**Kick-off: clamp-on hand grain mill**

Households without a powered mill, or without power, grind maize, cereals, coffee and chillies at the kitchen table. We want a hand grain mill for them: a hopper on top, a crank at the side, and a clamp to hold it to the table's edge. Plan for 50,000 a year.

What it has to do:

- Take whole maize, dry or soaked, and grind at least 5 kg an hour of dry maize at 25 turns of the crank a minute.
- Let the user set the grind from fine to cracked grain. The grinding gap must run from closed to at least 2.5 mm and hold its setting.
- Dry maize asks for up to 20 N m at the grinding shaft. The hand should never have to push with more than 150 N.
- Clamp to table tops from 15 to 40 mm thick, and neither rock nor creep at full effort.
- Leave room on the table for a bowl 50 mm high under the outlet.
- Hold at least 0.4 litre of grain at one filling.
- Weigh less than 3.5 kg, because it is put away after use.

It works in wet food. The user takes it apart after each session, washes it by hand, dries it and wipes it with cooking oil. That has to be possible without tools. Expect small stones in the grain now and then, and users who lean on the crank.

The choice of processes and suppliers is open. Please come back with a layout, the load cases behind it, and a plain statement of any target that the design doesn't reach.

---

**What the hand does to the table**

The brief gives 20 N m at the shaft. I add a fifth for a hard kernel and size everything for 24 N m. At 150 N that needs a crank of at least 160 mm; I take 167 mm, so the hand pushes with 24,000 / 167 = 144 N. A 2:1 reduction would halve the push, but the shaft would then turn 12.5 times a minute and grind half as much. Direct drive it is.

The table sees more than the shaft torque. With the crank upright, the hand pushes sideways 167 mm above the shaft. Under the discs I need 50 mm for the bowl and 44.5 mm for the disc's radius, so I put the shaft 105 mm above the table, 2 mm of it rubber under the foot. That leaves 60 mm for the bowl. The rocking moment at the table is 144 N x 272 mm = 39 N m. A higher shaft would only add to it. On a foot 70 mm wide, the clamp must hold down 39,000 / 35 = 1,110 N. Pulling up on a level crank tips the mill over the foot's front edge and asks for more: 144 x 145 / 12.5 = 1,670 N. I design the clamp for 2,000 N.

**Moving wet maize through a narrow gap**

Soaked maize won't fall through a closed grinding gap by itself, so an auger pushes it there. Rollers would need a second shaft and gears. I choose two toothed discs, one fixed to the barrel's end and one turning with the auger, with meal dropping from their open rim.

The auger has a 30 mm flight at 22 mm pitch. Its groove has a section of about 75 mm² at a mean radius of 12.6 mm, so it sweeps 75 x 2π x 12.6 = 5.9 cm³ a turn. At 25 turns a minute and 0.7 kg a litre that is 6.2 kg/h if it runs full. The helix is left-handed, so that clockwise cranking drives grain away from the user. Four 1 mm ribs in the 35 mm barrel keep the grain from circling, and the flight clears them by 1.5 mm.

The discs are 89 mm across and dished by 2 mm. Twelve coarse grooves near the middle break whole kernels; 72 fine grooves finish the meal at the flat outer land. All grooves pass the axis by 4 mm, so facing edges cross and shear.

**Keeping the discs parallel**

The simplest layout carries the shaft in the rear bearing alone. That bearing is 23 mm long with 0.2 mm of play, so the shaft could tilt by 0.2 / 23, which is 0.4 mm at the disc's rim. No fine setting survives that. A bridge across the front gives the shaft a second bearing about 119 mm away, and it also takes the grinding thrust. Two 6.9 mm spigots in 7 mm holes line it up with the body.

An M8 screw in the bridge pushes an 8 mm ball against the auger's nose. One turn moves the disc 1.25 mm, and a wing nut locks it. Grain pressure opens the gap when the screw is backed off, so there is no spring. With the discs touching, the ball still has 1.8 mm to go before it meets its retaining ring, which is there for tolerances and wear.

I assume 600 N of thrust, still to be measured. Each bolt takes 300 N. In the yoke, 30 mm in from the bolt, the section is 20 x 9.3 mm and sees 300 x 30.5 / 286 mm³ = 32 MPa, small against the 200 MPa at which grey iron breaks.

The turning disc sits on a 13 mm square with 0.06 mm of play over 13.7 mm, which lets its rim move 0.2 mm. A collar and a spring clip keep it on. The crank goes on a second square, 14 mm and tapered 4° a side, and a loop screw draws it tight. A parallel square would need clearance and would knock at every reversal of the load.

**Iron, and where it is loaded**

Barrel, throat, flange, ears, column, foot and jaw are one body. Welded up from steel, it would have seams in the food path. At 50,000 a year I cast it in iron in green sand, parted on its plane of symmetry, with one core for barrel and throat. This asks for 1.5° of draft, and for barrel ribs at 45° to the parting so that the core leaves its box.

The clamp tries to open the jaw. Behind the table's edge the section is a T of 222 mm²; 2,000 N acting 30.6 mm from its centroid gives 49 MPa of bending and 9 MPa of tension. The lower inside corner raises this, so it gets a 6 mm radius; I estimate 130 MPa there, to be tested. The foot is 6.5 mm thick under the column. If a hollow table bears only at the foot's edges, one edge takes 2,000 / 2 + 39,000 / 70 = 1,560 N; 20 mm out, that gives about 165 MPa, a thin margin that has to be tested. Grey iron snaps without warning, so the body is ductile iron, EN-GJS-400-15, which yields at 250 MPa; it is dearer and harder to feed.

Auger, bridge and crank are also sand-cast iron, machined at seats, bearings, holes and threads. The crank's oval arm sees its highest bending 65 mm from the shaft: 144 x 102 / 227 mm³ = 65 MPa. All four castings and both discs are hot-dip tinned.

The discs are cast teeth down on a chill, which makes the teeth white and hard. I expect 450 HB, to be tested. Such teeth can't be cut, so lands are ground and the fixed disc's screw holes are cast in. The turning disc's hub freezes grey in sand and can be broached.

The hopper is drawn from 0.61 mm stainless sheet, in two draws, as its blank of about 190 mm is too wide for one. It rises straight from its 82 mm neck, 80 mm tall, with its rim rolled inward, and the crank's arm bows out around it. A bowl 119 mm across the rim and an arm 3 mm flatter would leave only 7 mm between them at the coarsest setting, which can pinch a finger. Here the arm's inner face is 71 mm from the hopper's axis at the neck, and the neck's seat reaches 41.5 mm. At the coarsest setting, and with the crank drawn 1 mm further onto its taper, that leaves 71 - 2.7 - 1 - 41.5 = 26 mm, where ISO 13854 asks 25 mm for fingers. The castings' tolerances can use up that 1 mm, so the arm must bow out further. Two embossed L-shaped channels in its neck take lugs on the throat and wedge it down with a twist. The three loop screws are bent from threaded steel wire, so fingers can turn them. The beech grip spins on a headed steel spindle riveted to the crank.

I buy the disc screws, collar, clip, carriage bolts, wing nuts, ball, retaining ring, grip washer and the foot's moulded rubber pad.

**Putting it together**

The fixed disc is screwed to the body, the rubber pad's pegs are pressed into the foot's notches, and the clamp screw is threaded in. Turning disc, collar and clip go on the auger, which slides in from the front. The bridge gets its ball, ring, adjusting screw and lock nut, then goes over the auger's nose and is bolted to the ears. Spindle, grip and washer are riveted to the crank; the crank goes on its taper and is drawn tight. The hopper comes last.

**Against the brief**

- Output of 5 kg/h: to be tested, as is the feed of soaked maize. The auger must run about 80% full.
- Gap from closed to 2.5 mm: met, 0 to 3 mm, locked by a nut.
- Hand force: met, 144 N at 24 N m.
- Table tops of 15 to 40 mm: met, 13 to 48 mm. The jaw opens 50 mm, less 2 mm for the pad, and the clamp screw stands up to 35 mm free before its loop meets the jaw. With 21 mm free it would miss tops below 50 - 2 - 21 = 27 mm.
- Rocking: to be tested. The clamp's 2,000 N would hold the foot down, but takes about 0.2 x 8 x 2,000 = 3.2 N m. On a loop 33 mm wide that is 97 N a side, which is much for fingers. The loop is 50 mm wide, so that each side takes 3,200 / 50 = 64 N. A hand that still gives 97 N clamps with 97 x 50 / (0.2 x 8) = 3,000 N and puts about 220 MPa on the foot, so the jaw and the foot have to be tested with a strong hand. The screw's bare 7 mm tip would press 2,000 / 38 = 53 MPa into the table, which dents wood, so it needs a pressure plate.
- Creeping: to be tested. The hand's sideways push twists the mill about the clamp with 144 x 132 = 19 N m; friction of 0.3 on a bare foot would hold about 12. So the foot stands on 2 mm of nitrile rubber, which needs friction above 0.3 x 19 / 12 = 0.48. On a dry top I count on 0.6, which holds 12 x 0.6 / 0.3 = 24 N m; floury and oily tops may give less and have to be tested. Two pegs hold the pad in the foot's notches, and it pulls off for drying. Where the mill may stay put, the pad is left off and the notches take wood screws.
- Bowl of 50 mm: met, 60 mm.
- Filling of 0.4 litre: met, 0.46 litre, with 0.32 in the hopper and 0.14 in the throat. The hopper has no shoulder, which spares the hand a push above the turning auger; a few kernels stay on the throat's rim.
- Mass below 3.5 kg: met, 2.9 kg.
- Apart without tools: met for hopper, bridge and turning disc. To be tested for the crank, and for the auger, which comes out only once the crank is off: a taper of 4° a side can stick and need a knock. Even oiled, friction of about 0.1 exceeds tan 4° = 0.07, so the crank needs a steeper taper or a screw that pulls it off. Missed for the fixed disc, which stays on the body, held by socket screws. May it be washed there? If not, it needs screws for fingers.
- Stones: not shown. The locked screw has no spring, so a stone can stop the crank or chip the white teeth. That load has to be worked out; the ball may need a spring behind it.
- Leaning on the crank: not shown. On a level crank, 2,000 x 18.5 / 114 = 325 N downward lifts the foot, and 144 x 200 / 65 = 440 N breaks the arm if it is grey iron. It needs ductile iron; what load should I take?

Other weak spots, which stay open: the fine grooves are at least 1.0 mm deep on the land, so grits of about 0.9 mm may pass even with the discs closed; a fine grind needs them shallower. The fixed disc has no pilot and centres only on its screws. The hopper's rolled rim leaves a slit of 1.7 mm on the inside, which needs a brush after wet maize until the roll is closed. The bearings are bare iron and rust if the user skips the oil.

design.py (build123d, millimetres) builds the pieces and their assembly, and ends with product, the parts list, where each made piece names the folder of its shop programs. Its other words: bodies: what moves as one, the first standing still; joins: how the copies of a body hold; joints: a tree, each at 0 in the pose drawn; after: joints that move first; holds_by: the pair that keeps a setting, or hand, or load; flexible: thin and springy; stops: copies that meet at the end of a range; followers: pushed along until they touch; order: each copy with the way it comes from, and how far; show: about six seconds of the product at work; stands: false if it is held, hung or bolted down; mounted: what a wall, door or bench holds; set: formed after fitting; comes_out: pulls right out; pushed: stays until it is moved on; yearly: how many are made in a year; spec: the ratings, loads, sizes and flows of such a product; turn: leaves its place by turning.

FILE: design.py
"""Clamp-on hand grain mill. The shaft lies along x with the crank at +x; x = 0 is the hopper's axis."""
from functools import cache
from math import cos, hypot, radians, sin, sqrt, tan

from build123d import *


AXIS_Z = 228  # the shaft above the clamp screw's loop
DRAFT, STOCK = 1.5, 2  # of the castings; stock on faces that are machined
BASE, TOP = (Align.CENTER, Align.CENTER, Align.MIN), (Align.CENTER, Align.CENTER, Align.MAX)

# Body: barrel and rear bearing
FACE_X, BARREL_END, BOSS_END = -52, 26.5, 45
BARREL_D, BOSS_D, BEARING_D = 44, 25, 17
BORE_D, BORE_END, CORE_PRINT = 35, 22, 25
RIBS, RIB_R, RIB_HIGH = 4, 4, 1  # keep the grain from circling with the auger; they stand off the parting, so that the core draws
# Body: throat, in rows of height, half length and half width
THROAT = [(0, 27.5, 16.5), (8, 28, 20.5), (15, 28.5, 23.3), (22, 29, 25.8), (29, 30, 28.6), (35, 32.5, 32), (40, 36.5, 36.5), (44, 40, 40)]
FUNNEL = [(5, 20, 13), (15, 22, 17), (25, 24, 21.5), (33, 26.5, 26), (40, 30.5, 30.5), (47, 35, 35)]
BEAD_D, BEAD_Z, COLLAR_D, COLLAR_TOP = 83, 47, 79.6, 64
LUG_Z, LUG_W, LUG_H, LUG_OUT = 56, 6, 4, 2.2
PLAQUE_Z, PLAQUE_W, PLAQUE_H, PLAQUE_OUT = 25.5, 33, 14, 1
# Body: flange and ears
FLANGE_D, FLANGE_BACK, LOBE_TIP = 73, -47, 43
SCREW_R, SCREW_ANGLES, SCREW_D, SCREW_L = 31.5, (45, 135, 270), 4, 10
EAR_Y, EAR_ROOT, EAR_TIP, EAR_BACK = 67, 35, 23, -43.5
BOLT_Y, SLOT_W, SEAT_X, SEAT_D = 60.5, 6.5, -47, 14
SPIGOT_Y, SPIGOT_D, SPIGOT_H, SPIGOT_HOLE = 51, 6.9, 2, 7  # a spigot on each foot of the bridge lines it up with the rear bearing
GUSSET_Y, GUSSET_X, RIB_T = 39, -30, 4.5
# Body: column, foot and jaw
WEB_T, FLARE_R, POST_X, POST_W = 7, 32, 2.5, 30
KNEE_Z, SHOULDER_Z, BACK_X = -72, -89, 41.5
SOLE_Z, FOOT_T, FOOT_FRONT, FOOT_BACK, FOOT_W, NOTCH_W, NOTCH_Y = -103, 6.5, -16, 15, 70, 7, 25
TOE_Y, TOE_T = 19, 3.6  # the foot is thick under the column, where the crank rocks it, and thins toward its toes
RUBBER_T, PEG_D, PEG_Y, PEG_H = 2, 8.1, 29, 3.5  # the pad under the foot, and its pegs, which squeeze into the notches
SOLE_END, SOLE_R = 17.3, 2.286  # the sole is milled flat and ends in the cutter's radius
GAP_X, JAW_Z, JAW_BOTTOM, JAW_W, JAW_BOSS_D, CLAMP_X = 17.5, -153, -171, 19, 20, -3.5
JAW_R = 6  # the inside corner of the jaw, which the clamp screw bends open
RECESS_D, RECESS_DEEP, CLAMP_RISE = 14, 5.5, 10  # under the boss, lets the loop's neck rise for thinner tops

# Discs
DISC_D, DISC_T, DISC_RIM, DISC_BACK_D = 89, 7, 4.5, 72
LAND_D, DISH, INLET_D, DISC_HUB_D, DISC_HUB_FACE, DISC_HUB_L = 78, 2, 36, 27, 22, 14
SCREW_HOLE, SCREW_HEAD, SCREW_SUNK = 5, 9, 1.2  # cast in
# Grooves: number, slope of the flanks, and stations of radius, depth and half width of the floor
FINE = (72, 36, (24, 1.3, 0.15), (28, 2.2, 0.15), (40, 1, 0.15), (46, 1.3, 0.15))  # the shallowest place sets the finest meal
COARSE = (12, 20, (12, 1.5, 1), (17, 4.4, 2.5), (26, 3.2, 1.8), (35, 0.3, 0.5))  # take whole kernels and break them
SKEW = 4  # all grooves pass the axis by this, so that the discs shear
GAP, GAP_MAX = 0.3, 3
DISC_X = FACE_X - DISC_T - GAP  # the turning disc's face

# Auger
JOURNAL_D, HUB_X = 16.8, 56.5
SQUARE, SEAT_PLAY = 13, 0.03  # the disc's seat: long and close, so that the disc stands square
TAPER_SQUARE, TAPER, TAPER_CORNER, TAKE_UP = 14, 4, 2.4, 1  # the crank wedges on a tapered square, and may be drawn further on
RUN_OUT_D = 9.525  # the flats run out in the cutter's radius, a little before the crank's hub
TAIL_END, TAIL_D, TAIL_TAP, TAIL_BORE, TAIL_SINK = 70, 14.2, 21, 6.3, 5.5  # bored for the crank screw's plain neck
FLIGHT_D, PITCH, CREST, FLANK, ROOT_R, FLIGHT_FROM, FLIGHT_TO = 30, 22, 2.5, 42, 8, -54, 19  # left hand
NOSE_D, NOSE_X, PIP_D, PIP_L, CUP_D, CUP_ANGLE = 11.8, -88, 6, 4, 5, 118  # the ball runs in the pip's cup, far enough behind its ring to take up the discs' wear
COLLAR_T, PIN_D, PIN_HOLE, BALL_D = 2.5, 2.5, 2.6, 8
COLLAR_X = DISC_X - DISC_HUB_L - COLLAR_T
FLIGHT_END, STEP_X, PIN_X = FLIGHT_FROM - 0.3, COLLAR_X + COLLAR_T + 0.3, COLLAR_X - PIN_D / 2
CUP_X = NOSE_X - PIP_L + CUP_D / 2 / tan(radians(CUP_ANGLE / 2))
BALL_X = CUP_X - BALL_D / 2 / sin(radians(CUP_ANGLE / 2))

# Bridge
PAD_T, YOKE_H, LEG_Y, LEG_T = 6.5, 20, 46.5, 6
YOKE_IN, YOKE_CORNER, YOKE_OUT, NOSE_BOSS_D, BRIDGE_END = -82.5, -88.5, -94, 21, -111
SOCKET_D, POCKET_D, POCKET_X, RING_T, RING_HOLE = 12, 8.5, -100.5, 0.4, 7  # at the widest gap the ball still clears the thread's crests
SOCKET_X = NOSE_X - (GAP_MAX - GAP) - RING_T
BOLT_D, BOLT_L, BOLT_NECK, BOLT_HOLE = 5, 30, 5.48, 5.6

# Crank and grip
CRANK_R, CRANK_POSE, HUB_L, HUB_D = 167, -13, 15, 27
EYE_X, EYE_L, EYE_D = 76.5, 11, 17.5
ARM = [(0, 63.5, 10, 20), (18, 67, 10, 19), (40, 74.5, 9, 18), (65, 76.5, 8, 17), (90, 76.5, 7.5, 16), (115, 76.5, 7.5, 15),
       (140, 77, 8, 14.5), (155, 79, 8.5, 15), (CRANK_R, 82.5, 9, 16.5)]  # radius, x, thickness, width
GRIP_L, GRIP_BORE, GRIP_PLAY = 79, 9.5, 0.5
GRIP, GRIP_BLENDS = [(7.8, 0), (9, 5.5), (6.2, 23.5), (13, 53.5), (6.8, GRIP_L)], [15, 45, 75]  # radius and length of the corners
SHOULDER_D, SHOULDER_T, CAP_D, CAP_HOLE, CAP_T, HEAD_D, HEAD_H = 14, 1.5, 12, 6.4, 1.6, 10, 1.6  # the spindle's shoulder, and the washer under its head
SPINDLE_D, EYE_HOLE, TIP_D, RIVET_D, RIVET_H = 9, 9.1, 6.3, 12.5, 2
CAP_Z = SHOULDER_T + GRIP_L + 2 * GRIP_PLAY
WASHER_D, WASHER_HOLE, WASHER_T = 24, 6, 1.9  # TIG welded to the crank screw's neck from outside, as its head

# Loop screws: thread, wire, thread length, straight length, angle of the neck, half width of the loop, free end
STOCK_WIRE = 7.938
CLAMP_SCREW = (8, STOCK_WIRE, 46, 47, 30, 21, 31)
ADJUSTING_SCREW = (8, STOCK_WIRE, 25.5, 26.5, 30, 12, 13)
CRANK_SCREW = (6, 5.8, 12.5, 20.5, 35, 10, 8)
WIRE_CHAMFER, CLAMP_TIP, M8_PITCH = 0.5, -128, 1.25
CRANK_SCREW_X = HUB_X + HUB_L + WASHER_T + 1 - CRANK_SCREW[3]

# Hopper
SHEET, NECK_D, NECK_H, HOPPER_H = 0.61, 82, 18, 80  # straight, to leave room for fingers beside the crank
RIM_R = 2.3  # the rim is rolled inward, until its cut edge faces the wall
CHANNEL_L, CHANNEL_TOP, CHANNEL_PLAY, CHANNEL_OUT = 14, 13.5, 0.6, 2.2  # closed above, below the collar's top
TWIST, RAMP, LEDGE_PLAY = 9.4, 10, 0.9  # the channels' ledges rise, and wedge the neck down on the bead
HOPPER_LIFT, HOPPER_POSE = LUG_Z + LUG_H / 2 - BEAD_Z, 4


def along_x(x, y=0, z=0):
    """A place on the shaft or beside it, with its own z toward the crank."""
    return Location(Plane.YZ.offset(x)) * Pos(y, z)


def draw(width, mode=Mode.ADD):
    """Extrudes a sketch on the parting plane both ways, with draft."""
    extrude(amount=width / 2, both=True, taper=DRAFT, mode=mode)


def span(x0, x1, y0, y1):
    return Polygon((x0, y0), (x1, y0), (x1, y1), (x0, y1), align=None, mode=Mode.PRIVATE)


def boss(d, length, edge):
    """A round as it leaves the sand, along z: ends crowned for draft, edges rounded."""
    crown = d / 2 * tan(radians(2 * DRAFT))
    with BuildPart() as part:
        with BuildSketch(Plane.XZ) as side:
            Polygon((0, 0), (d / 2, crown), (d / 2, length - crown), (0, length), align=None)
            fillet(side.vertices().group_by(Axis.X)[-1], edge)
        revolve()
    return part.part


def oval_loft(rows):
    """Through ellipses given as height, x, half length and half width."""
    with BuildPart() as part:
        for z, x, a, b in rows:
            with BuildSketch(Plane.XY.offset(z)), Locations((x, 0)):
                Ellipse(a, b)
        loft()
    return part.part


def seat_hole():
    """The turning disc's hole: the auger's square with its play."""
    with BuildSketch() as hole:
        Circle(JOURNAL_D / 2 + 0.1)
        Rectangle(SQUARE + 2 * SEAT_PLAY, SQUARE + 2 * SEAT_PLAY, mode=Mode.INTERSECT)
    return hole.sketch


def taper_half(x):
    """Half the width of the crank's square at x."""
    return TAPER_SQUARE / 2 - (x - HUB_X) * tan(radians(TAPER))


def run_outs():
    """For a flat of the disc's seat and one of the crank's: the run-out's centre and the flat's far end, as offset and x."""
    r, root = RUN_OUT_D / 2, HUB_X - TAKE_UP
    return [[(SQUARE / 2 + r, x) for x in (DISC_X, STEP_X - r)],
            [(taper_half(x) + r / cos(radians(TAPER)), x) for x in (root, TAIL_END + r)]]


def flange_and_ears():
    front = FACE_X - STOCK - 1
    with BuildPart() as ears:
        with BuildSketch(Plane.XZ):
            add(span(front, EAR_BACK, -EAR_ROOT, EAR_ROOT))
        draw(2 * EAR_Y + 2)
        with BuildSketch(Plane.YZ) as ear:
            Polygon((0, -EAR_ROOT / 2), (EAR_Y, -EAR_TIP / 2), (EAR_Y, EAR_TIP / 2), (0, EAR_ROOT / 2), align=None)
            with Locations((EAR_Y, 0)):
                Trapezoid(SLOT_W + 0.8, 2 * (EAR_Y - BOLT_Y) + SLOT_W, 90 - DRAFT, rotation=90, mode=Mode.SUBTRACT)
            fillet(ear.vertices().group_by(Axis.X)[1], 3)
            fillet(ear.vertices().group_by(Axis.X)[-1], 1.5)
            mirror(about=Plane.YZ)
        extrude(amount=front - 1, mode=Mode.INTERSECT)
    with BuildPart() as part:
        with BuildSketch(Plane.YZ.offset(front)) as flange:
            Circle(FLANGE_D / 2)
            with Locations([Rot(Z=a) for a in SCREW_ANGLES]):
                Polygon((LOBE_TIP, 0), (LOBE_TIP - 15, 18), (LOBE_TIP - 15, -18), align=None)
            fillet([v for v in flange.vertices() if abs(v.Y) > 1], 6)
        extrude(amount=EAR_BACK - front)
        with BuildSketch(Plane.XZ):
            add(span(front, FLANGE_BACK, -EAR_Y, EAR_Y))
        draw(2 * EAR_Y, Mode.INTERSECT)
        fillet([e for e in part.edges() if e.center().X > FLANGE_BACK - 1.5 and hypot(e.center().Y, e.center().Z) > SCREW_R], 1)
        add(ears.part)
    return part.part


def foot_and_ribs():
    """The notched foot, the rib round the jaw, and the front rib of the column's T."""
    top, sole = SOLE_Z + FOOT_T, SOLE_Z - STOCK - 0.5
    with BuildPart() as part:
        with BuildSketch(Plane.XZ):
            add(span(FOOT_FRONT, FOOT_BACK, sole, top))
        draw(FOOT_W)
        with BuildSketch(Plane.YZ):
            Polygon((TOE_Y, top), (FOOT_W / 2, SOLE_Z + TOE_T), (FOOT_W / 2, top), align=None)
            mirror(about=Plane.YZ)
        extrude(amount=FOOT_W, both=True, mode=Mode.SUBTRACT)
        with BuildSketch(Plane.XY.offset(SOLE_Z)) as notch:
            with Locations(((FOOT_FRONT + FOOT_BACK) / 2, NOTCH_Y)):
                Trapezoid(NOTCH_W + 3, NOTCH_Y / 2, 83, align=(Align.CENTER, Align.MAX), rotation=180)
            fillet(notch.vertices().group_by(Axis.Y)[0], 3)
            mirror(about=Plane.XZ)
        extrude(amount=2 * FOOT_T, both=True, mode=Mode.SUBTRACT)
        fillet([e for e in part.edges().filter_by(Axis.Z) if abs(e.center().Y) > NOTCH_Y + 5], 2)
        with BuildSketch(Plane.XZ) as rib:
            Polygon((POST_X, top), (POST_X, sole), (GAP_X, sole), (GAP_X, JAW_Z), (CLAMP_X, JAW_Z), (CLAMP_X, JAW_Z - RIB_T),
                    (GAP_X + RIB_T, JAW_Z - RIB_T), (GAP_X + RIB_T, top), align=None)
            fillet(rib.vertices().group_by(Axis.X)[-1], 6)
            for z, radius in ((sole, 2.5), (JAW_Z, JAW_R)):
                fillet(rib.vertices().sort_by_distance((GAP_X, z))[0], radius)
        draw(JAW_W)
        with BuildSketch(Plane.XZ):
            add(span(POST_X - RIB_T / 2, POST_X + RIB_T / 2, SOLE_Z + 1, -BARREL_D / 4))
        draw(POST_W)
        fillet([e for e in part.edges().filter_by(Axis.Z) if e.center().Y and e.center().Z > top], 1.5)
        fillet([e for e in part.edges() if abs(e.center().Z - top) < 0.6 and abs(e.center().X - POST_X) < RIB_T and 1 < abs(e.center().Y) < POST_W / 2 + 1], 3)
    return part.part


def barrel_and_throat():
    with BuildPart() as gussets:
        for y, x, t in ((BORE_D / 2, GUSSET_X, RIB_T + 0.5), (GUSSET_Y, EAR_BACK - 1.5, RIB_T - 0.5)):
            with BuildSketch(Plane.XZ.offset(y)) as rib:
                add(span(FACE_X + 2.5, x, -t / 2, t / 2))
                fillet(rib.vertices(), 1.8)
        loft()
        mirror(about=Plane.XZ)
    with BuildPart() as plaque:
        with BuildSketch(Plane.XZ), Locations((0, PLAQUE_Z)):
            RectangleRounded(PLAQUE_W, PLAQUE_H, 2)
        extrude(amount=BEAD_D / 2)
        add(oval_loft([(z, 0, a + PLAQUE_OUT, b + PLAQUE_OUT) for z, a, b in THROAT]), mode=Mode.INTERSECT)
    with BuildPart() as part:
        with BuildSketch(Plane.XZ):
            add(span(FACE_X - 1, BARREL_END, -BARREL_D, BARREL_D))
        draw(2 * BARREL_D)
        with Locations(along_x(FACE_X)):
            Cylinder(BARREL_D / 2, BOSS_END - FACE_X, align=BASE, mode=Mode.INTERSECT)
        add(oval_loft([(z, 0, a, b) for z, a, b in THROAT]))
        fillet([e for e in part.edges(Select.NEW) if e.center().X < BARREL_END - 2], 2.5)
        add(gussets.part)
        fillet(part.edges(Select.NEW), 2)
        add(plaque.part)
    return part.part


@cache
def body_outside():
    """The body as the pattern forms it, parted at y = 0, with stock on flange and sole."""
    r = BARREL_D / 2
    with BuildPart() as part:
        # The web of column and jaw, which flares into the barrel's rear
        with BuildSketch(Plane.XZ) as web:
            Polygon((POST_X, 0), (POST_X, SOLE_Z + 1), (GAP_X + 2, SOLE_Z + 1), (GAP_X + 2, JAW_Z - 2), (CLAMP_X, JAW_Z - 2), (CLAMP_X, JAW_BOTTOM + 1),
                    (BACK_X, JAW_BOTTOM + 1), (BACK_X, SHOULDER_Z), (BARREL_END, KNEE_Z), (BARREL_END, 0), align=None)
            fillet([v for v in web.vertices() if v.X > GAP_X + RIB_T and v.Y < 0], 10)
        draw(BARREL_D + 4)
        with BuildSketch(Plane.YZ) as flare:
            Circle(r)
            add(span(-WEB_T / 2, WEB_T / 2, -AXIS_Z, 0))
            fillet([v for v in flare.vertices() if -r - 1 < v.Y < -1], FLARE_R)
        extrude(amount=BACK_X + 1, both=True, mode=Mode.INTERSECT)
        fillet([e for e in part.edges() if abs(e.center().Y) > 1.9 and e.center().Z < -1 and (e.center().X > BARREL_END - 1 or e.center().Z < JAW_BOTTOM + 2)], 1.5)
        add(barrel_and_throat())
        add(foot_and_ribs())
        fillet([e for e in part.edges(Select.NEW) if e.center().X > CLAMP_X + 1], 2.5)
        add(flange_and_ears())
        fillet([e for e in part.edges(Select.NEW) if abs(e.center().Z) > EAR_ROOT / 2 + 1 and e.center().X > FLANGE_BACK - 1], 3)
        # Clamp boss, rear bearing, collar with its bead, bayonet lugs
        with Locations((CLAMP_X, 0, JAW_BOTTOM - 0.5)):
            add(boss(JAW_BOSS_D, JAW_Z - JAW_BOTTOM + 1, 2))
        with Locations(along_x(BORE_END)):
            add(boss(BOSS_D, BOSS_END - BORE_END, 1.5))
        fillet(part.edges(Select.NEW), 2)
        with BuildSketch(Plane.XZ) as collar:
            Polygon((0, BEAD_Z - 5), (BEAD_D / 2 - 4, BEAD_Z - 5), (BEAD_D / 2, BEAD_Z - 3), (BEAD_D / 2, BEAD_Z - 0.1), (COLLAR_D / 2, BEAD_Z),
                    (COLLAR_D / 2, COLLAR_TOP - 1), (COLLAR_D / 2 - 2, COLLAR_TOP), (0, COLLAR_TOP + 2), align=None)
            fillet(collar.vertices().group_by(Axis.X)[-1], 1)
        revolve()
        with BuildSketch(Plane.XZ), Locations((0, LUG_Z)):
            RectangleRounded(LUG_W + 2.1, LUG_H + 2.1, 2)
        draw(COLLAR_D + 2 * LUG_OUT)
    return part.part


@cache
def body_core():
    """The room in barrel and throat, with a print at each mouth."""
    start, (top, mouth, _) = FACE_X - CORE_PRINT, FUNNEL[-1]
    with BuildPart() as part:
        with Locations(along_x(start)):
            add(boss(BORE_D, BORE_END - start, 3))
        with BuildSketch(Plane.YZ.offset(FACE_X - 1)), PolarLocations(BORE_D / 2 + RIB_R - RIB_HIGH, RIBS, 180 / RIBS):
            Circle(RIB_R)
        extrude(amount=BORE_END - FACE_X + 1, mode=Mode.SUBTRACT)
        add(oval_loft([(z, 0, a, b) for z, a, b in FUNNEL]))
        with BuildSketch(Plane.XZ):
            Polygon((0, top), (mouth, top), (mouth + 0.5, COLLAR_TOP + CORE_PRINT), (0, COLLAR_TOP + CORE_PRINT + 2), align=None)
        revolve()
    return part.part


def make_body():
    with BuildPart() as part:
        add(body_outside())
        add(body_core(), mode=Mode.SUBTRACT)
        split(bisect_by=Plane.YZ.offset(FACE_X))
        with BuildSketch(Plane.XZ) as sole:
            add(span(2 * FOOT_FRONT, SOLE_END, SOLE_Z - 15, SOLE_Z))
            fillet(sole.vertices(), SOLE_R)
        extrude(amount=FOOT_W, both=True, mode=Mode.SUBTRACT)
        with BuildSketch(Plane.YZ.offset(SEAT_X)), Locations((BOLT_Y + SEAT_D / 2, 0), (-BOLT_Y - SEAT_D / 2, 0)):
            SlotCenterToCenter(SEAT_D, SEAT_D)
        extrude(amount=4, mode=Mode.SUBTRACT)
        with Locations(along_x(0)):
            Cylinder(BEARING_D / 2, BOSS_END + 1, align=BASE, mode=Mode.SUBTRACT)
        with Locations([along_x(FACE_X, y, z) for y, z in screw_places()]):
            Cylinder(SCREW_D / 2, SCREW_L, align=BASE, mode=Mode.SUBTRACT)
        with Locations([along_x(FACE_X, y) for y in (-SPIGOT_Y, SPIGOT_Y)]):
            Cylinder(SPIGOT_HOLE / 2, SPIGOT_H + 0.5, align=BASE, mode=Mode.SUBTRACT)
        with Locations((CLAMP_X, 0, JAW_Z + 1)):
            Cylinder(CLAMP_SCREW[0] / 2, JAW_Z - JAW_BOTTOM + 2, align=TOP, mode=Mode.SUBTRACT)
        with Locations((CLAMP_X, 0, JAW_BOTTOM + RECESS_DEEP)):
            Cylinder(RECESS_D / 2, 2 * RECESS_DEEP, align=TOP, mode=Mode.SUBTRACT)
            Cone(RECESS_D / 2, 0, 0.3 * RECESS_D, align=BASE, mode=Mode.SUBTRACT)
    return part.part


def screw_places():
    return [(SCREW_R * cos(radians(a)), SCREW_R * sin(radians(a))) for a in SCREW_ANGLES]


def toothed_disc(back, stock):
    """A dished disc with its face up and its rim land at z = stock; back runs from the rim inward and up to the dish."""
    land, top = LAND_D / 2 + stock * (LAND_D - INLET_D) / 2 / DISH, 0.6
    with BuildPart() as part:
        with BuildSketch(Plane.XZ):
            Polygon((INLET_D / 2 + 0.2, -DISH), (land, stock), (DISC_D / 2 - 0.15, stock), (DISC_D / 2, -DISC_RIM), *back, align=None)
        revolve()
        for count, slope, *stations in (FINE, COARSE):
            with BuildPart(mode=Mode.PRIVATE) as groove:
                for r, deep, floor in stations:
                    wide = floor + (deep + top) * tan(radians(slope))
                    with BuildSketch(Plane.YZ.offset(r)):
                        Polygon((-floor - SKEW, -deep), (floor - SKEW, -deep), (wide - SKEW, top), (-wide - SKEW, top), align=None)
                loft(ruled=True)
            with PolarLocations(0, count):
                add(groove.part, mode=Mode.SUBTRACT)
    return part.part

def make_fixed_disc(stock=0):
    """All but land and back, which take the grinding stock, stays as cast."""
    back, head, hole = -DISC_T - stock, SCREW_HEAD / 2 + SCREW_SUNK, SCREW_HOLE / 2
    with BuildPart() as screw_hole:
        with BuildSketch(Plane.XZ):
            Polygon((0, 1), (head + 1, 1), (hole + 0.1, hole + 0.1 - head), (hole, -DISC_RIM), (hole + 0.2, -DISC_T - 1), (0, -DISC_T - 1), align=None)
        revolve()
    with BuildPart() as part:
        add(toothed_disc([(DISC_BACK_D / 2 - 3 * stock, back), (INLET_D / 2 + 0.2, back), (INLET_D / 2, -DISC_RIM)], stock))
        with Locations(screw_places()):
            add(screw_hole.part, mode=Mode.SUBTRACT)
    return part.part


def turning_disc_casting(stock=0):
    r, face = DISC_HUB_D / 2, DISC_HUB_FACE / 2
    return toothed_disc([(r + 5, -8.5), (r + 2.3, -9.3), (r + 0.7, -11), (r, -DISC_HUB_L), (0, -DISC_HUB_L), (0, 0), (face, 0), (face + 3, -DISH)], stock)


def make_turning_disc():
    with BuildPart() as part:
        add(turning_disc_casting())
        extrude(seat_hole(), amount=DISC_HUB_L, dir=(0, 0, -1), mode=Mode.SUBTRACT)
    return part.part

@cache
def auger_flight():
    """The cast helix along z, which is the shaft's x."""
    r, half, slope, start = FLIGHT_D / 2, (PITCH - CREST) / 2, tan(radians(FLANK)), FLIGHT_FROM - PITCH / 2
    with BuildPart() as turn:
        with BuildLine():
            path = Helix(PITCH, PITCH, r, lefthand=True)
        with BuildSketch(Plane.XZ) as groove:
            Polygon((r + 0.5, -half - 0.5 / slope), (r + 0.5, half + 0.5 / slope), (r - half * slope, 0), align=None)
            fillet(groove.vertices().sort_by(Axis.X)[0], ROOT_R)
        sweep(path=path, is_frenet=True)
    with BuildPart() as part:
        with BuildSketch(Plane.XZ):
            Polygon((0, FLIGHT_FROM - 3), (r / 2, FLIGHT_FROM - 3), (r, FLIGHT_FROM), (r, FLIGHT_TO - 3), (r / 2, FLIGHT_TO), (0, FLIGHT_TO), align=None)
        revolve()
        for k in range(-1, 5):
            add(Pos(Z=start + k * PITCH) * turn.part, mode=Mode.SUBTRACT)
    return part.part


def make_auger():
    j, n, tip = JOURNAL_D / 2, NOSE_D / 2, NOSE_X - PIP_L
    with BuildPart() as flats:
        with BuildSketch(Plane.XZ):
            for start, end in run_outs():
                SlotCenterPoint((Vector(start) + Vector(end)) / 2, end, RUN_OUT_D)
        extrude(amount=j, both=True)
    with BuildPart() as part:
        add(auger_flight())
        split(bisect_by=Plane.XY.offset(FLIGHT_END))
        with BuildSketch(Plane.XZ) as shaft:
            Polygon((0, CUP_X), (CUP_D / 2, tip), (PIP_D / 2, tip), (PIP_D / 2, NOSE_X), (n, NOSE_X), (n, STEP_X), (j, STEP_X),
                    (j, HUB_X), (TAIL_D / 2, TAIL_END), (0, TAIL_END), align=None)
            chamfer([v for v in shaft.vertices() if (v.X, v.Y) == (n, NOSE_X)], 0.5)
        revolve()
        with PolarLocations(0, 4):
            add(flats.part, mode=Mode.SUBTRACT)
        with Locations((0, 0, TAIL_END)):
            CounterBoreHole(CRANK_SCREW[0] / 2, TAIL_BORE / 2, TAIL_SINK, TAIL_TAP)
        with Locations(Location(Plane.XZ) * Pos(0, PIN_X)):
            Cylinder(PIN_HOLE / 2, JOURNAL_D, mode=Mode.SUBTRACT)
    return part.part


@cache
def bridge_casting():
    """Parted at z = 0, with stock on the feet and the boss."""
    foot, pad, leg = FACE_X + SPIGOT_H + STOCK, FACE_X - PAD_T - STOCK, LEG_Y + LEG_T
    with BuildPart() as part:
        with BuildSketch() as plan:
            half = [(YOKE_IN, LEG_Y), (foot, LEG_Y), (foot, EAR_Y), (pad, EAR_Y), (pad, leg), (YOKE_CORNER, leg), (YOKE_OUT, NOSE_BOSS_D / 2 + 4)]
            Polygon(*half, *[(x, -y) for x, y in reversed(half)], align=None)
            for x, radius in ((YOKE_CORNER, 7), (YOKE_OUT, 20), (YOKE_IN, 4), (pad, 2)):
                fillet([v for v in plan.vertices() if v.X == x], radius)
        draw(YOKE_H)
        fillet(part.edges().group_by(Axis.Z)[0] + part.edges().group_by(Axis.Z)[-1], 1)
        with Locations(along_x(BRIDGE_END - STOCK)):
            add(boss(NOSE_BOSS_D, YOKE_IN - 1 - BRIDGE_END + STOCK, 3))
    return part.part


def make_bridge():
    with BuildPart() as part:
        add(bridge_casting())
        split(bisect_by=Plane.YZ.offset(FACE_X), keep=Keep.BOTTOM)
        split(bisect_by=Plane.YZ.offset(BRIDGE_END))
        for d, floor in ((SOCKET_D, SOCKET_X), (POCKET_D, POCKET_X), (ADJUSTING_SCREW[0], BRIDGE_END)):
            with Locations(along_x(floor)):
                Cylinder(d / 2, FACE_X - floor, align=BASE, mode=Mode.SUBTRACT)
        with Locations([along_x(FACE_X - PAD_T, y) for y in (-BOLT_Y, BOLT_Y)]):
            Cylinder(SEAT_D / 2, PAD_T, align=TOP, mode=Mode.SUBTRACT)
            Box(BOLT_HOLE, BOLT_HOLE, PAD_T, align=BASE, mode=Mode.SUBTRACT)
        with Locations([along_x(FACE_X, y) for y in (-SPIGOT_Y, SPIGOT_Y)]):
            Cylinder(SPIGOT_D / 2, SPIGOT_H, align=BASE)
    return part.part


@cache
def crank_casting():
    """Parted at y = 0, with stock on the ends of hub and eye."""
    with BuildPart() as part:
        add(oval_loft([(z, x, t / 2, w / 2) for z, x, t, w in ARM]))
        with Locations(along_x(HUB_X - STOCK)):
            add(boss(HUB_D, HUB_L + 2 * STOCK, 3))
        fillet(part.edges(Select.NEW), 1.5)
        with Locations(along_x(EYE_X - STOCK, 0, CRANK_R)):
            add(boss(EYE_D, EYE_L + 2 * STOCK, 2.5))
        fillet(part.edges(Select.NEW), 1.5)
    return part.part


def make_crank():
    with BuildPart() as part:
        add(crank_casting())
        for x, z, length, d in ((HUB_X, 0, HUB_L, HUB_D), (EYE_X, CRANK_R, EYE_L, EYE_D)):
            with Locations(along_x(x - STOCK, 0, z), along_x(x + length, 0, z)):
                Cylinder(d / 2 + 0.5, STOCK, align=BASE, mode=Mode.SUBTRACT)
        for x in (HUB_X, HUB_X + HUB_L):
            with BuildSketch(Plane.YZ.offset(x)):
                RectangleRounded(2 * taper_half(x), 2 * taper_half(x), TAPER_CORNER)
        loft(mode=Mode.SUBTRACT)
        with Locations(along_x(EYE_X, 0, CRANK_R)):
            Cylinder(EYE_HOLE / 2, EYE_L, align=BASE, mode=Mode.SUBTRACT)
    return part.part


def grip_outline():
    return FilletPolyline(*GRIP, radius=GRIP_BLENDS)


def make_grip():
    with BuildPart() as part:
        with BuildSketch(Plane.XZ):
            with BuildLine():
                grip_outline()
                Polyline(GRIP[0], (GRIP_BORE / 2, 0), (GRIP_BORE / 2, GRIP_L), GRIP[-1])
            make_face()
        revolve()
    return part.part


def make_spindle(tenon=EYE_L, tip=CAP_T, riveted=True):
    """z = 0 is the shoulder's face on the crank's eye. Both ends are riveted: one behind the eye, one on the grip's washer."""
    r = SPINDLE_D / 2
    with BuildPart() as part:
        with BuildSketch(Plane.XZ) as side:
            Polygon((0, -tenon), (r, -tenon), (r, 0), (SHOULDER_D / 2, 0), (SHOULDER_D / 2, SHOULDER_T), (r, SHOULDER_T),
                    (r, CAP_Z), (TIP_D / 2, CAP_Z), (TIP_D / 2, CAP_Z + tip), (0, CAP_Z + tip), align=None)
            fillet([v for v in side.vertices() if (v.X, v.Y) == (r, SHOULDER_T)], 0.6)
        revolve()
        if riveted:
            with Locations((0, 0, -tenon)):
                Cylinder(RIVET_D / 2, RIVET_H, align=TOP)
            fillet(part.edges().sort_by(Axis.Z)[0], 1.5)
            with BuildSketch(Plane.XZ), Locations((0, CAP_Z + tip)):
                Ellipse(HEAD_D / 2, HEAD_H)
                Rectangle(HEAD_D, 2 * HEAD_H, align=Align.MIN, mode=Mode.INTERSECT)
            revolve()
    return part.part


def loop_moves(wire, straight, neck, half, free):
    """Feed, then bend: the wire's path from the screw's tip. The bends' centre-line radius is one wire."""
    slant = (half - 2 * wire * (1 - cos(radians(neck)))) / sin(radians(neck))
    return [(straight, neck), (slant, -90 - neck), (2 * (half - wire), -90 - neck), (free, 0)]


def loop_screw(thread, wire, threaded, *loop):
    """The tip stands at the origin, and the loop lies toward +x in the xy plane."""
    with BuildPart() as part:
        with BuildLine():
            at, way = Vector(0, 0), Vector(1, 0)
            for feed, bend in loop_moves(wire, *loop):
                leg = PolarLine(at, feed, direction=way)
                if bend:
                    arc = JernArc(leg @ 1, way, wire, bend)
                    at, way = arc @ 1, arc % 1
        with BuildSketch(Plane.YZ):
            Circle(wire / 2)
        sweep()
        with Locations(along_x(0)):
            Cylinder(thread / 2, threaded, align=BASE)
        chamfer([f.edge() for f in part.faces().filter_by(GeomType.PLANE) if len(f.edges()) == 1], WIRE_CHAMFER)
    return part.part


def make_clamp_screw():
    return loop_screw(*CLAMP_SCREW)


def make_adjusting_screw():
    return loop_screw(*ADJUSTING_SCREW)


def make_crank_screw():
    return loop_screw(*CRANK_SCREW)


def make_crank_washer():
    with BuildPart() as part:
        Cylinder(WASHER_D / 2, WASHER_T, align=BASE)
        Hole(WASHER_HOLE / 2)
    return part.part


def channel(grow):
    """The room in an embossed L of the bayonet, or with grow = SHEET all that its outside encloses."""
    w, ledge = LUG_W / 2 + CHANNEL_PLAY + grow, LUG_Z - LUG_H / 2 - BEAD_Z - LEDGE_PLAY - grow
    end, top = -CHANNEL_L - grow, CHANNEL_TOP + grow
    with BuildPart() as part:
        with BuildSketch(Plane.XZ) as ell:
            Polygon((w, -3), (w, top), (end, top), (end, ledge + (-end - w) * tan(radians(RAMP))), (-w, ledge), (-w, -3), align=None)
            fillet(ell.vertices(), 1.5)
        extrude(amount=NECK_D)
        Cylinder(NECK_D / 2 - SHEET + CHANNEL_OUT + grow, HOPPER_H, mode=Mode.INTERSECT)
        fillet(part.faces().sort_by(Axis.Y)[0].edges(), 0.6 + grow)
        split(bisect_by=Plane.XY)
    return part.part


def make_hopper():
    outside, inside = channel(SHEET), channel(0)
    with BuildPart() as part:
        with BuildSketch(Plane.XZ):
            with Locations((NECK_D / 2 - RIM_R, HOPPER_H - RIM_R)):
                Circle(RIM_R)
                Circle(RIM_R - SHEET, mode=Mode.SUBTRACT)
                Rectangle(RIM_R, RIM_R, align=(Align.MIN, Align.MAX), mode=Mode.SUBTRACT)
            add(span(NECK_D / 2 - SHEET, NECK_D / 2, 0, HOPPER_H - RIM_R))
        revolve()
        with PolarLocations(0, 2):
            add(outside)
            add(inside, mode=Mode.SUBTRACT)
        Cylinder(NECK_D / 2 - SHEET, NECK_H - 2, align=BASE, mode=Mode.SUBTRACT)
    return part.part


def ring(bore, d, t):
    with BuildPart() as part:
        Cylinder(d / 2, t, align=BASE)
        Hole(bore / 2)
    return part.part


def retainer():
    """A push-in ring: its prongs spring against the socket's wall."""
    with BuildPart() as part:
        with BuildSketch():
            Circle(SOCKET_D / 2 + 0.15)
            with PolarLocations(SOCKET_D / 2 + 0.6, 6):
                Circle(1.8, mode=Mode.SUBTRACT)
            Circle(RING_HOLE / 2, mode=Mode.SUBTRACT)
        extrude(amount=RING_T)
    return part.part


def r_clip():
    """The straight leg lies along y in the auger's hole; the other leg springs over the nose."""
    belly = (NOSE_D + PIN_D) / 2 - 0.1
    with BuildPart() as part:
        with BuildLine():
            leg = Line((0, -13), (0, 23))
            eye = JernArc(leg @ 1, leg % 1, 5, -205)
            waist = CenterArc((0, 0), belly, 40, -80)
            Spline(eye @ 1, waist @ 0, tangents=[eye % 1, waist % 0])
            lead_in = JernArc(waist @ 1, waist % 1, 3, 80)
            PolarLine(lead_in @ 1, 4, direction=lead_in % 1)
        with BuildSketch(Plane.XZ.offset(13)):
            Circle(PIN_D / 2)
        sweep()
    return part.part


def foot_pad():
    """Moulded rubber. z = 0 is the foot's sole, and the pegs stand up into its notches."""
    with BuildPart() as part:
        with BuildSketch():
            RectangleRounded(FOOT_BACK - FOOT_FRONT, FOOT_W, 2)
        extrude(amount=-RUBBER_T)
        with Locations((0, -PEG_Y, 0), (0, PEG_Y, 0)):
            Cylinder(PEG_D / 2, PEG_H, align=BASE)
    return part.part


def wing_nut(d):
    """DIN 315."""
    with BuildPart() as part:
        Cone(d, 0.8 * d, 1.3 * d, align=BASE)
        with BuildSketch(Plane.XZ) as wing:
            Polygon(*[(x * d, z * d) for x, z in ((0.7, 0.25), (2.5, 1.7), (2.5, 2.6), (1.3, 2.6), (0.7, 1.2))], align=None)
            fillet([v for v in wing.vertices() if v.X > d], 0.55 * d)
            mirror(about=Plane.YZ)
        extrude(amount=d / 5, both=True)
        Hole(d / 2)
    return part.part


def carriage_bolt():
    """DIN 603 M5, with the largest square neck that the standard allows."""
    with BuildPart() as part:
        with BuildSketch(Plane.XZ):
            with BuildLine():
                Polyline((0, 3), (0, -BOLT_L), (BOLT_D / 2, -BOLT_L), (BOLT_D / 2, 0), (6.5, 0), (6.5, 0.6))
                TangentArc((0, 3), (6.5, 0.6), tangent=(1, 0))
            make_face()
        revolve()
        Box(BOLT_NECK, BOLT_NECK, 4.1, align=TOP)
    return part.part


def disc_screw():
    """ISO 10642 M4."""
    with BuildPart() as part:
        Cone(SCREW_D / 2, 4.48, 2.48, align=TOP)
        Cylinder(SCREW_D / 2, SCREW_L, align=TOP)
        with BuildSketch():
            RegularPolygon(1.25, 6, major_radius=False)
        extrude(amount=-1.6, mode=Mode.SUBTRACT)
    return part.part


if __name__ == "__main__":
    up, back = Pos(0, 0, AXIS_Z), Rot(0, 180, 0)
    crank = up * Rot(CRANK_POSE, 0, 0)
    sides = (-BOLT_Y, BOLT_Y)
    screw, bolt, nut = disc_screw(), carriage_bolt(), wing_nut(BOLT_D)
    assembly = Compound(children=[
        up * make_body(),  # Body-1
        up * Pos(0, 0, BEAD_Z + HOPPER_LIFT) * Rot(Z=HOPPER_POSE) * make_hopper(),  # Hopper-1
        up * along_x(FACE_X - DISC_T) * back * make_fixed_disc(),  # Fixed disc-1
        *[up * along_x(FACE_X - DISC_T + SCREW_SUNK, y, z) * back * screw for y, z in screw_places()],  # Disc screw
        crank * along_x(0) * make_auger(),  # Auger-1
        crank * along_x(DISC_X) * make_turning_disc(),  # Turning disc-1
        crank * along_x(COLLAR_X) * ring(13, 24, COLLAR_T),  # Collar-1
        crank * along_x(PIN_X) * r_clip(),  # Retaining pin-1
        up * make_bridge(),  # Bridge-1
        *[up * along_x(FACE_X - PAD_T, y) * back * bolt for y in sides],  # Bridge bolt
        *[up * along_x(SEAT_X, y) * Rot(Z=-20) * nut for y in sides],  # Bridge nut
        up * Pos(BALL_X, 0, 0) * Sphere(BALL_D / 2),  # Thrust ball-1
        up * along_x(SOCKET_X) * retainer(),  # Ball retainer-1
        up * Pos(BALL_X - BALL_D / 2, 0, 0) * Rot(20, 0, 180) * make_adjusting_screw(),  # Adjusting screw-1
        up * along_x(BRIDGE_END) * back * Rot(Z=35) * wing_nut(ADJUSTING_SCREW[0]),  # Lock nut-1
        crank * make_crank(),  # Crank-1
        crank * along_x(HUB_X + HUB_L) * make_crank_washer(),  # Crank washer-1
        up * Pos(CRANK_SCREW_X, 0, 0) * Rot(225, 0, 0) * make_crank_screw(),  # Crank screw-1
        crank * along_x(EYE_X + EYE_L, 0, CRANK_R) * make_spindle(),  # Spindle-1
        crank * along_x(EYE_X + EYE_L + SHOULDER_T + GRIP_PLAY, 0, CRANK_R) * make_grip(),  # Grip-1
        crank * along_x(EYE_X + EYE_L + CAP_Z, 0, CRANK_R) * ring(CAP_HOLE, CAP_D, CAP_T),  # Grip washer-1
        up * Location(Plane((CLAMP_X, 0, CLAMP_TIP), (0, 0, -1), (0, 1, 0))) * make_clamp_screw(),  # Clamp screw-1
        up * Pos((FOOT_FRONT + FOOT_BACK) / 2, 0, SOLE_Z) * foot_pad(),  # Foot pad-1
    ])

IRON, WIRE, TIN, ZINC = "cast iron", "cold-heading steel C10C", "tin", "zinc steel"
SHAFT, X, Z = [0, 0, AXIS_Z], [1, 0, 0], [0, 0, 1]
GRIP_AT = [EYE_X + EYE_L + GRIP_L / 2, -CRANK_R * sin(radians(CRANK_POSE)), AXIS_Z + CRANK_R * cos(radians(CRANK_POSE))]
IN, OUT = -360 * GAP / M8_PITCH, 360 * (GAP_MAX - GAP) / M8_PITCH  # degrees of the adjusting screw, to the finest and the coarsest setting


def thread(d, pitch, male, start, end):
    return {"male": male, "d": d, "pitch": pitch, "from": start, "to": end}


def put(*copies, way, travel=60):
    return {"put": list(copies), "from": way, "travel": travel}


FRONT, REAR, BELOW = [-1, 0, 0], X, [0, 0, -1]
product = {
    "name": "Hand grain mill",
    "yearly": 50000,
    "pieces": {
        "Body": {"folder": "body", "material": IRON, "finish": TIN,
                 "threads": [thread(8, M8_PITCH, False, [CLAMP_X, 0, JAW_BOTTOM + RECESS_DEEP + 2], [CLAMP_X, 0, JAW_Z])]},  # ductile iron, EN-GJS-400-15
        "Hopper": {"folder": "hopper", "material": "stainless steel 304", "finish": "stainless steel"},
        "Fixed disc": {"folder": "fixed_disc", "material": IRON, "finish": TIN},  # both discs: chilled iron, white and 450 HB or more in the teeth
        "Turning disc": {"folder": "turning_disc", "material": IRON, "finish": TIN},
        "Auger": {"folder": "auger", "material": IRON, "finish": TIN,
                  "threads": [thread(6, 1, False, [0, 0, TAIL_END - TAIL_SINK], [0, 0, TAIL_END - TAIL_TAP])]},
        "Bridge": {"folder": "bridge", "material": IRON, "finish": TIN,
                   "threads": [thread(8, M8_PITCH, False, [BRIDGE_END, 0, 0], [POCKET_X, 0, 0])]},
        "Crank": {"folder": "crank", "material": IRON, "finish": TIN},
        "Crank washer": {"folder": "crank_washer", "material": "steel DC01", "finish": ZINC},
        "Spindle": {"folder": "spindle", "material": WIRE, "finish": ZINC, "set": True},
        "Grip": {"folder": "grip", "material": "beech", "finish": "beech"},
        "Clamp screw": {"folder": "clamp_screw", "material": WIRE, "finish": ZINC,
                        "threads": [thread(8, M8_PITCH, True, [0, 0, 0], [CLAMP_SCREW[2], 0, 0])]},
        "Adjusting screw": {"folder": "adjusting_screw", "material": WIRE, "finish": ZINC,
                            "threads": [thread(8, M8_PITCH, True, [0, 0, 0], [ADJUSTING_SCREW[2], 0, 0])]},
        "Crank screw": {"folder": "crank_screw", "material": WIRE, "finish": ZINC,
                        "threads": [thread(6, 1, True, [0, 0, 0], [CRANK_SCREW[2], 0, 0])]},
        "Disc screw": {"bought": f"ISO10642 M{SCREW_D}x{SCREW_L}", "finish": "stainless steel", "material": "stainless steel 304"},
        "Collar": {"bought": "ISO7089 M12", "finish": "stainless steel", "material": "stainless steel 304"},
        "Grip washer": {"bought": "ISO7089 M6"},
        "Retaining pin": {"bought": "R-clip, spring cotter of 2.5 wire for shafts of 10 to 14", "finish": "stainless steel", "material": "stainless spring steel 301", "grams": 3.5, "flexible": True},  # pulls out by hand
        "Bridge bolt": {"bought": "carriage bolt DIN 603 M5 x 30, fully threaded", "finish": ZINC, "material": "steel", "grams": 6,
                        "threads": [thread(BOLT_D, 0.8, True, [0, 0, -5], [0, 0, -BOLT_L])]},
        "Bridge nut": {"bought": "DIN315 M5"},
        "Lock nut": {"bought": "DIN315 M8"},
        "Thrust ball": {"bought": "BALL 8", "material": "stainless steel 420"},
        "Ball retainer": {"bought": "push-in retaining ring for a 12 bore", "finish": "stainless steel", "material": "stainless spring steel 301", "grams": 0.2, "flexible": True},
        "Foot pad": {"bought": "moulded pad of nitrile rubber with two pegs", "finish": "rubber", "material": "rubber", "grams": 5.7, "flexible": True},  # pulls off by hand
    },
    "bodies": {
        "frame": ["Body-1"],
        "shaft": ["Auger-1", "Turning disc-1", "Collar-1", "Retaining pin-1", "Thrust ball-1", "Crank-1", "Crank washer-1", "Crank screw-1", "Spindle-1", "Grip washer-1"],  # the ball is loose in its pocket, and disc and collar float on their seat
        "grip": ["Grip-1"],
        "adjuster": ["Adjusting screw-1"],
        "lock nut": ["Lock nut-1"],
        "clamp screw": ["Clamp screw-1"],
        "hopper": ["Hopper-1"],
    },
    "joins": [["Spindle-1", "Crank-1", "stake"], ["Spindle-1", "Grip washer-1", "stake"], ["Crank washer-1", "Crank screw-1", "weld"],
              ["Retaining pin-1", "Auger-1", "clamp"], ["Ball retainer-1", "Bridge-1", "clamp"],
              ["Foot pad-1", "Body-1", "clamp"]],

    "joints": [
        {"name": "crank", "type": "turn-slide", "on": "frame", "moves": "shaft", "at": SHAFT, "axis": X, "range": {"slide": [GAP - GAP_MAX, GAP]}, "holds_by": "hand"},
        {"name": "grip", "type": "hinge", "on": "shaft", "moves": "grip", "at": GRIP_AT, "axis": X},
        {"name": "adjust", "type": "screw", "on": "frame", "moves": "adjuster", "at": SHAFT, "axis": FRONT, "pitch": M8_PITCH, "range": [IN, 7200],
         "comes_out": True, "after": {"lock": 180}, "holds_by": ["Lock nut-1", "Bridge-1"]},
        {"name": "lock", "type": "screw", "on": "adjuster", "moves": "lock nut", "at": SHAFT, "axis": FRONT, "pitch": M8_PITCH, "range": [0, 950]},  # from the bridge to the thread's end; at a coarser setting it runs further in
        {"name": "clamp", "type": "screw", "on": "frame", "moves": "clamp screw", "at": [CLAMP_X, 0, AXIS_Z + JAW_Z], "axis": Z, "pitch": M8_PITCH, "range": [-12540, 360 * CLAMP_RISE / M8_PITCH], "comes_out": True},  # grips tops of 13 to 48 mm
        {"name": "hopper", "type": "turn-slide", "on": "frame", "moves": "hopper", "at": [0, 0, AXIS_Z + BEAD_Z], "axis": Z,
         "range": {"slide": [-HOPPER_LIFT, 10], "turn": [-HOPPER_POSE, TWIST - HOPPER_POSE]}, "after": {"hopper.turn": -HOPPER_POSE, "hopper.slide": -HOPPER_LIFT}, "comes_out": True, "holds_by": ["Hopper-1", "Body-1"]},
    ],
    "followers": [{"joint": "crank.slide", "between": ["Thrust ball-1", "Adjusting screw-1"], "pushed": True}],  # the grain pushes the shaft back when the screw lets it
    "stops": [{"joint": "hopper.slide", "at": -HOPPER_LIFT, "between": ["Hopper-1", "Body-1"]},
              {"joint": "hopper.turn", "at": TWIST - HOPPER_POSE, "between": ["Hopper-1", "Body-1"]},
              {"joint": "crank.slide", "at": GAP, "between": ["Turning disc-1", "Fixed disc-1"]},
              {"joint": "crank.slide", "at": GAP - GAP_MAX, "between": ["Auger-1", "Ball retainer-1"]},
              {"joint": "lock", "at": 0, "between": ["Lock nut-1", "Bridge-1"]}],

    "order": [
        {"put": ["Body-1"]},
        put("Fixed disc-1", way=FRONT),
        put("Disc screw-1", "Disc screw-2", "Disc screw-3", way=FRONT),
        put("Foot pad-1", way=BELOW, travel=30),
        put("Clamp screw-1", way=BELOW),
        {"group": "rotor", "steps": [{"put": ["Auger-1"]}, put("Turning disc-1", way=FRONT), put("Collar-1", way=FRONT),
                                     put("Retaining pin-1", way=[0, -sin(radians(CRANK_POSE)), cos(radians(CRANK_POSE))])]},
        put("@rotor", way=FRONT, travel=150),
        {"group": "setting", "steps": [{"put": ["Adjusting screw-1"]}, put("Lock nut-1", way=REAR)]},
        {"group": "yoke", "steps": [{"put": ["Bridge-1"]}, put("Thrust ball-1", way=REAR), put("Ball retainer-1", way=REAR), put("@setting", way=FRONT)]},
        put("@yoke", way=FRONT),
        put("Bridge bolt-1", "Bridge bolt-2", way=FRONT),
        put("Bridge nut-1", "Bridge nut-2", way=REAR, travel=30),
        {"group": "handle", "steps": [{"put": ["Crank-1"]}, put("Spindle-1", way=REAR), put("Grip-1", way=REAR, travel=110), put("Grip washer-1", way=REAR)]},
        put("@handle", way=REAR),
        {"group": "fastener", "steps": [{"put": ["Crank screw-1"]}, put("Crank washer-1", way=FRONT)]},
        put("@fastener", way=REAR),
        put("Hopper-1", way=Z),
    ],
    "show": [
        {"move": {"hopper.turn": -HOPPER_POSE, "clamp": 270}, "seconds": 0.3},
        {"move": {"hopper.slide": -HOPPER_LIFT, "clamp": 720}, "seconds": 0.4},
        {"move": {"hopper.turn": TWIST - HOPPER_POSE, "lock": 180}, "seconds": 0.5},
        {"move": {"adjust": OUT, "crank.slide": GAP - GAP_MAX}, "seconds": 0.8},
        {"move": {"adjust": 0}, "seconds": 0.5},
        {"move": {"lock": 0}, "seconds": 0.3},
        {"move": {"crank.turn": -720, "grip": 720}, "seconds": 4, "steady": True},
    ],
    "spec": {
        "grams": 2900,
        "loads": [{"joint": "crank.turn", "newton_metres": 24}, {"on": "Turning disc-1", "newtons": 600, "way": FRONT},
                  {"on": "Clamp screw-1", "newtons": 2000, "way": BELOW, "at": [CLAMP_X, 0, AXIS_Z + CLAMP_TIP]}],
    },
    "stands": False,
    "mounted": ["Body-1"],
}
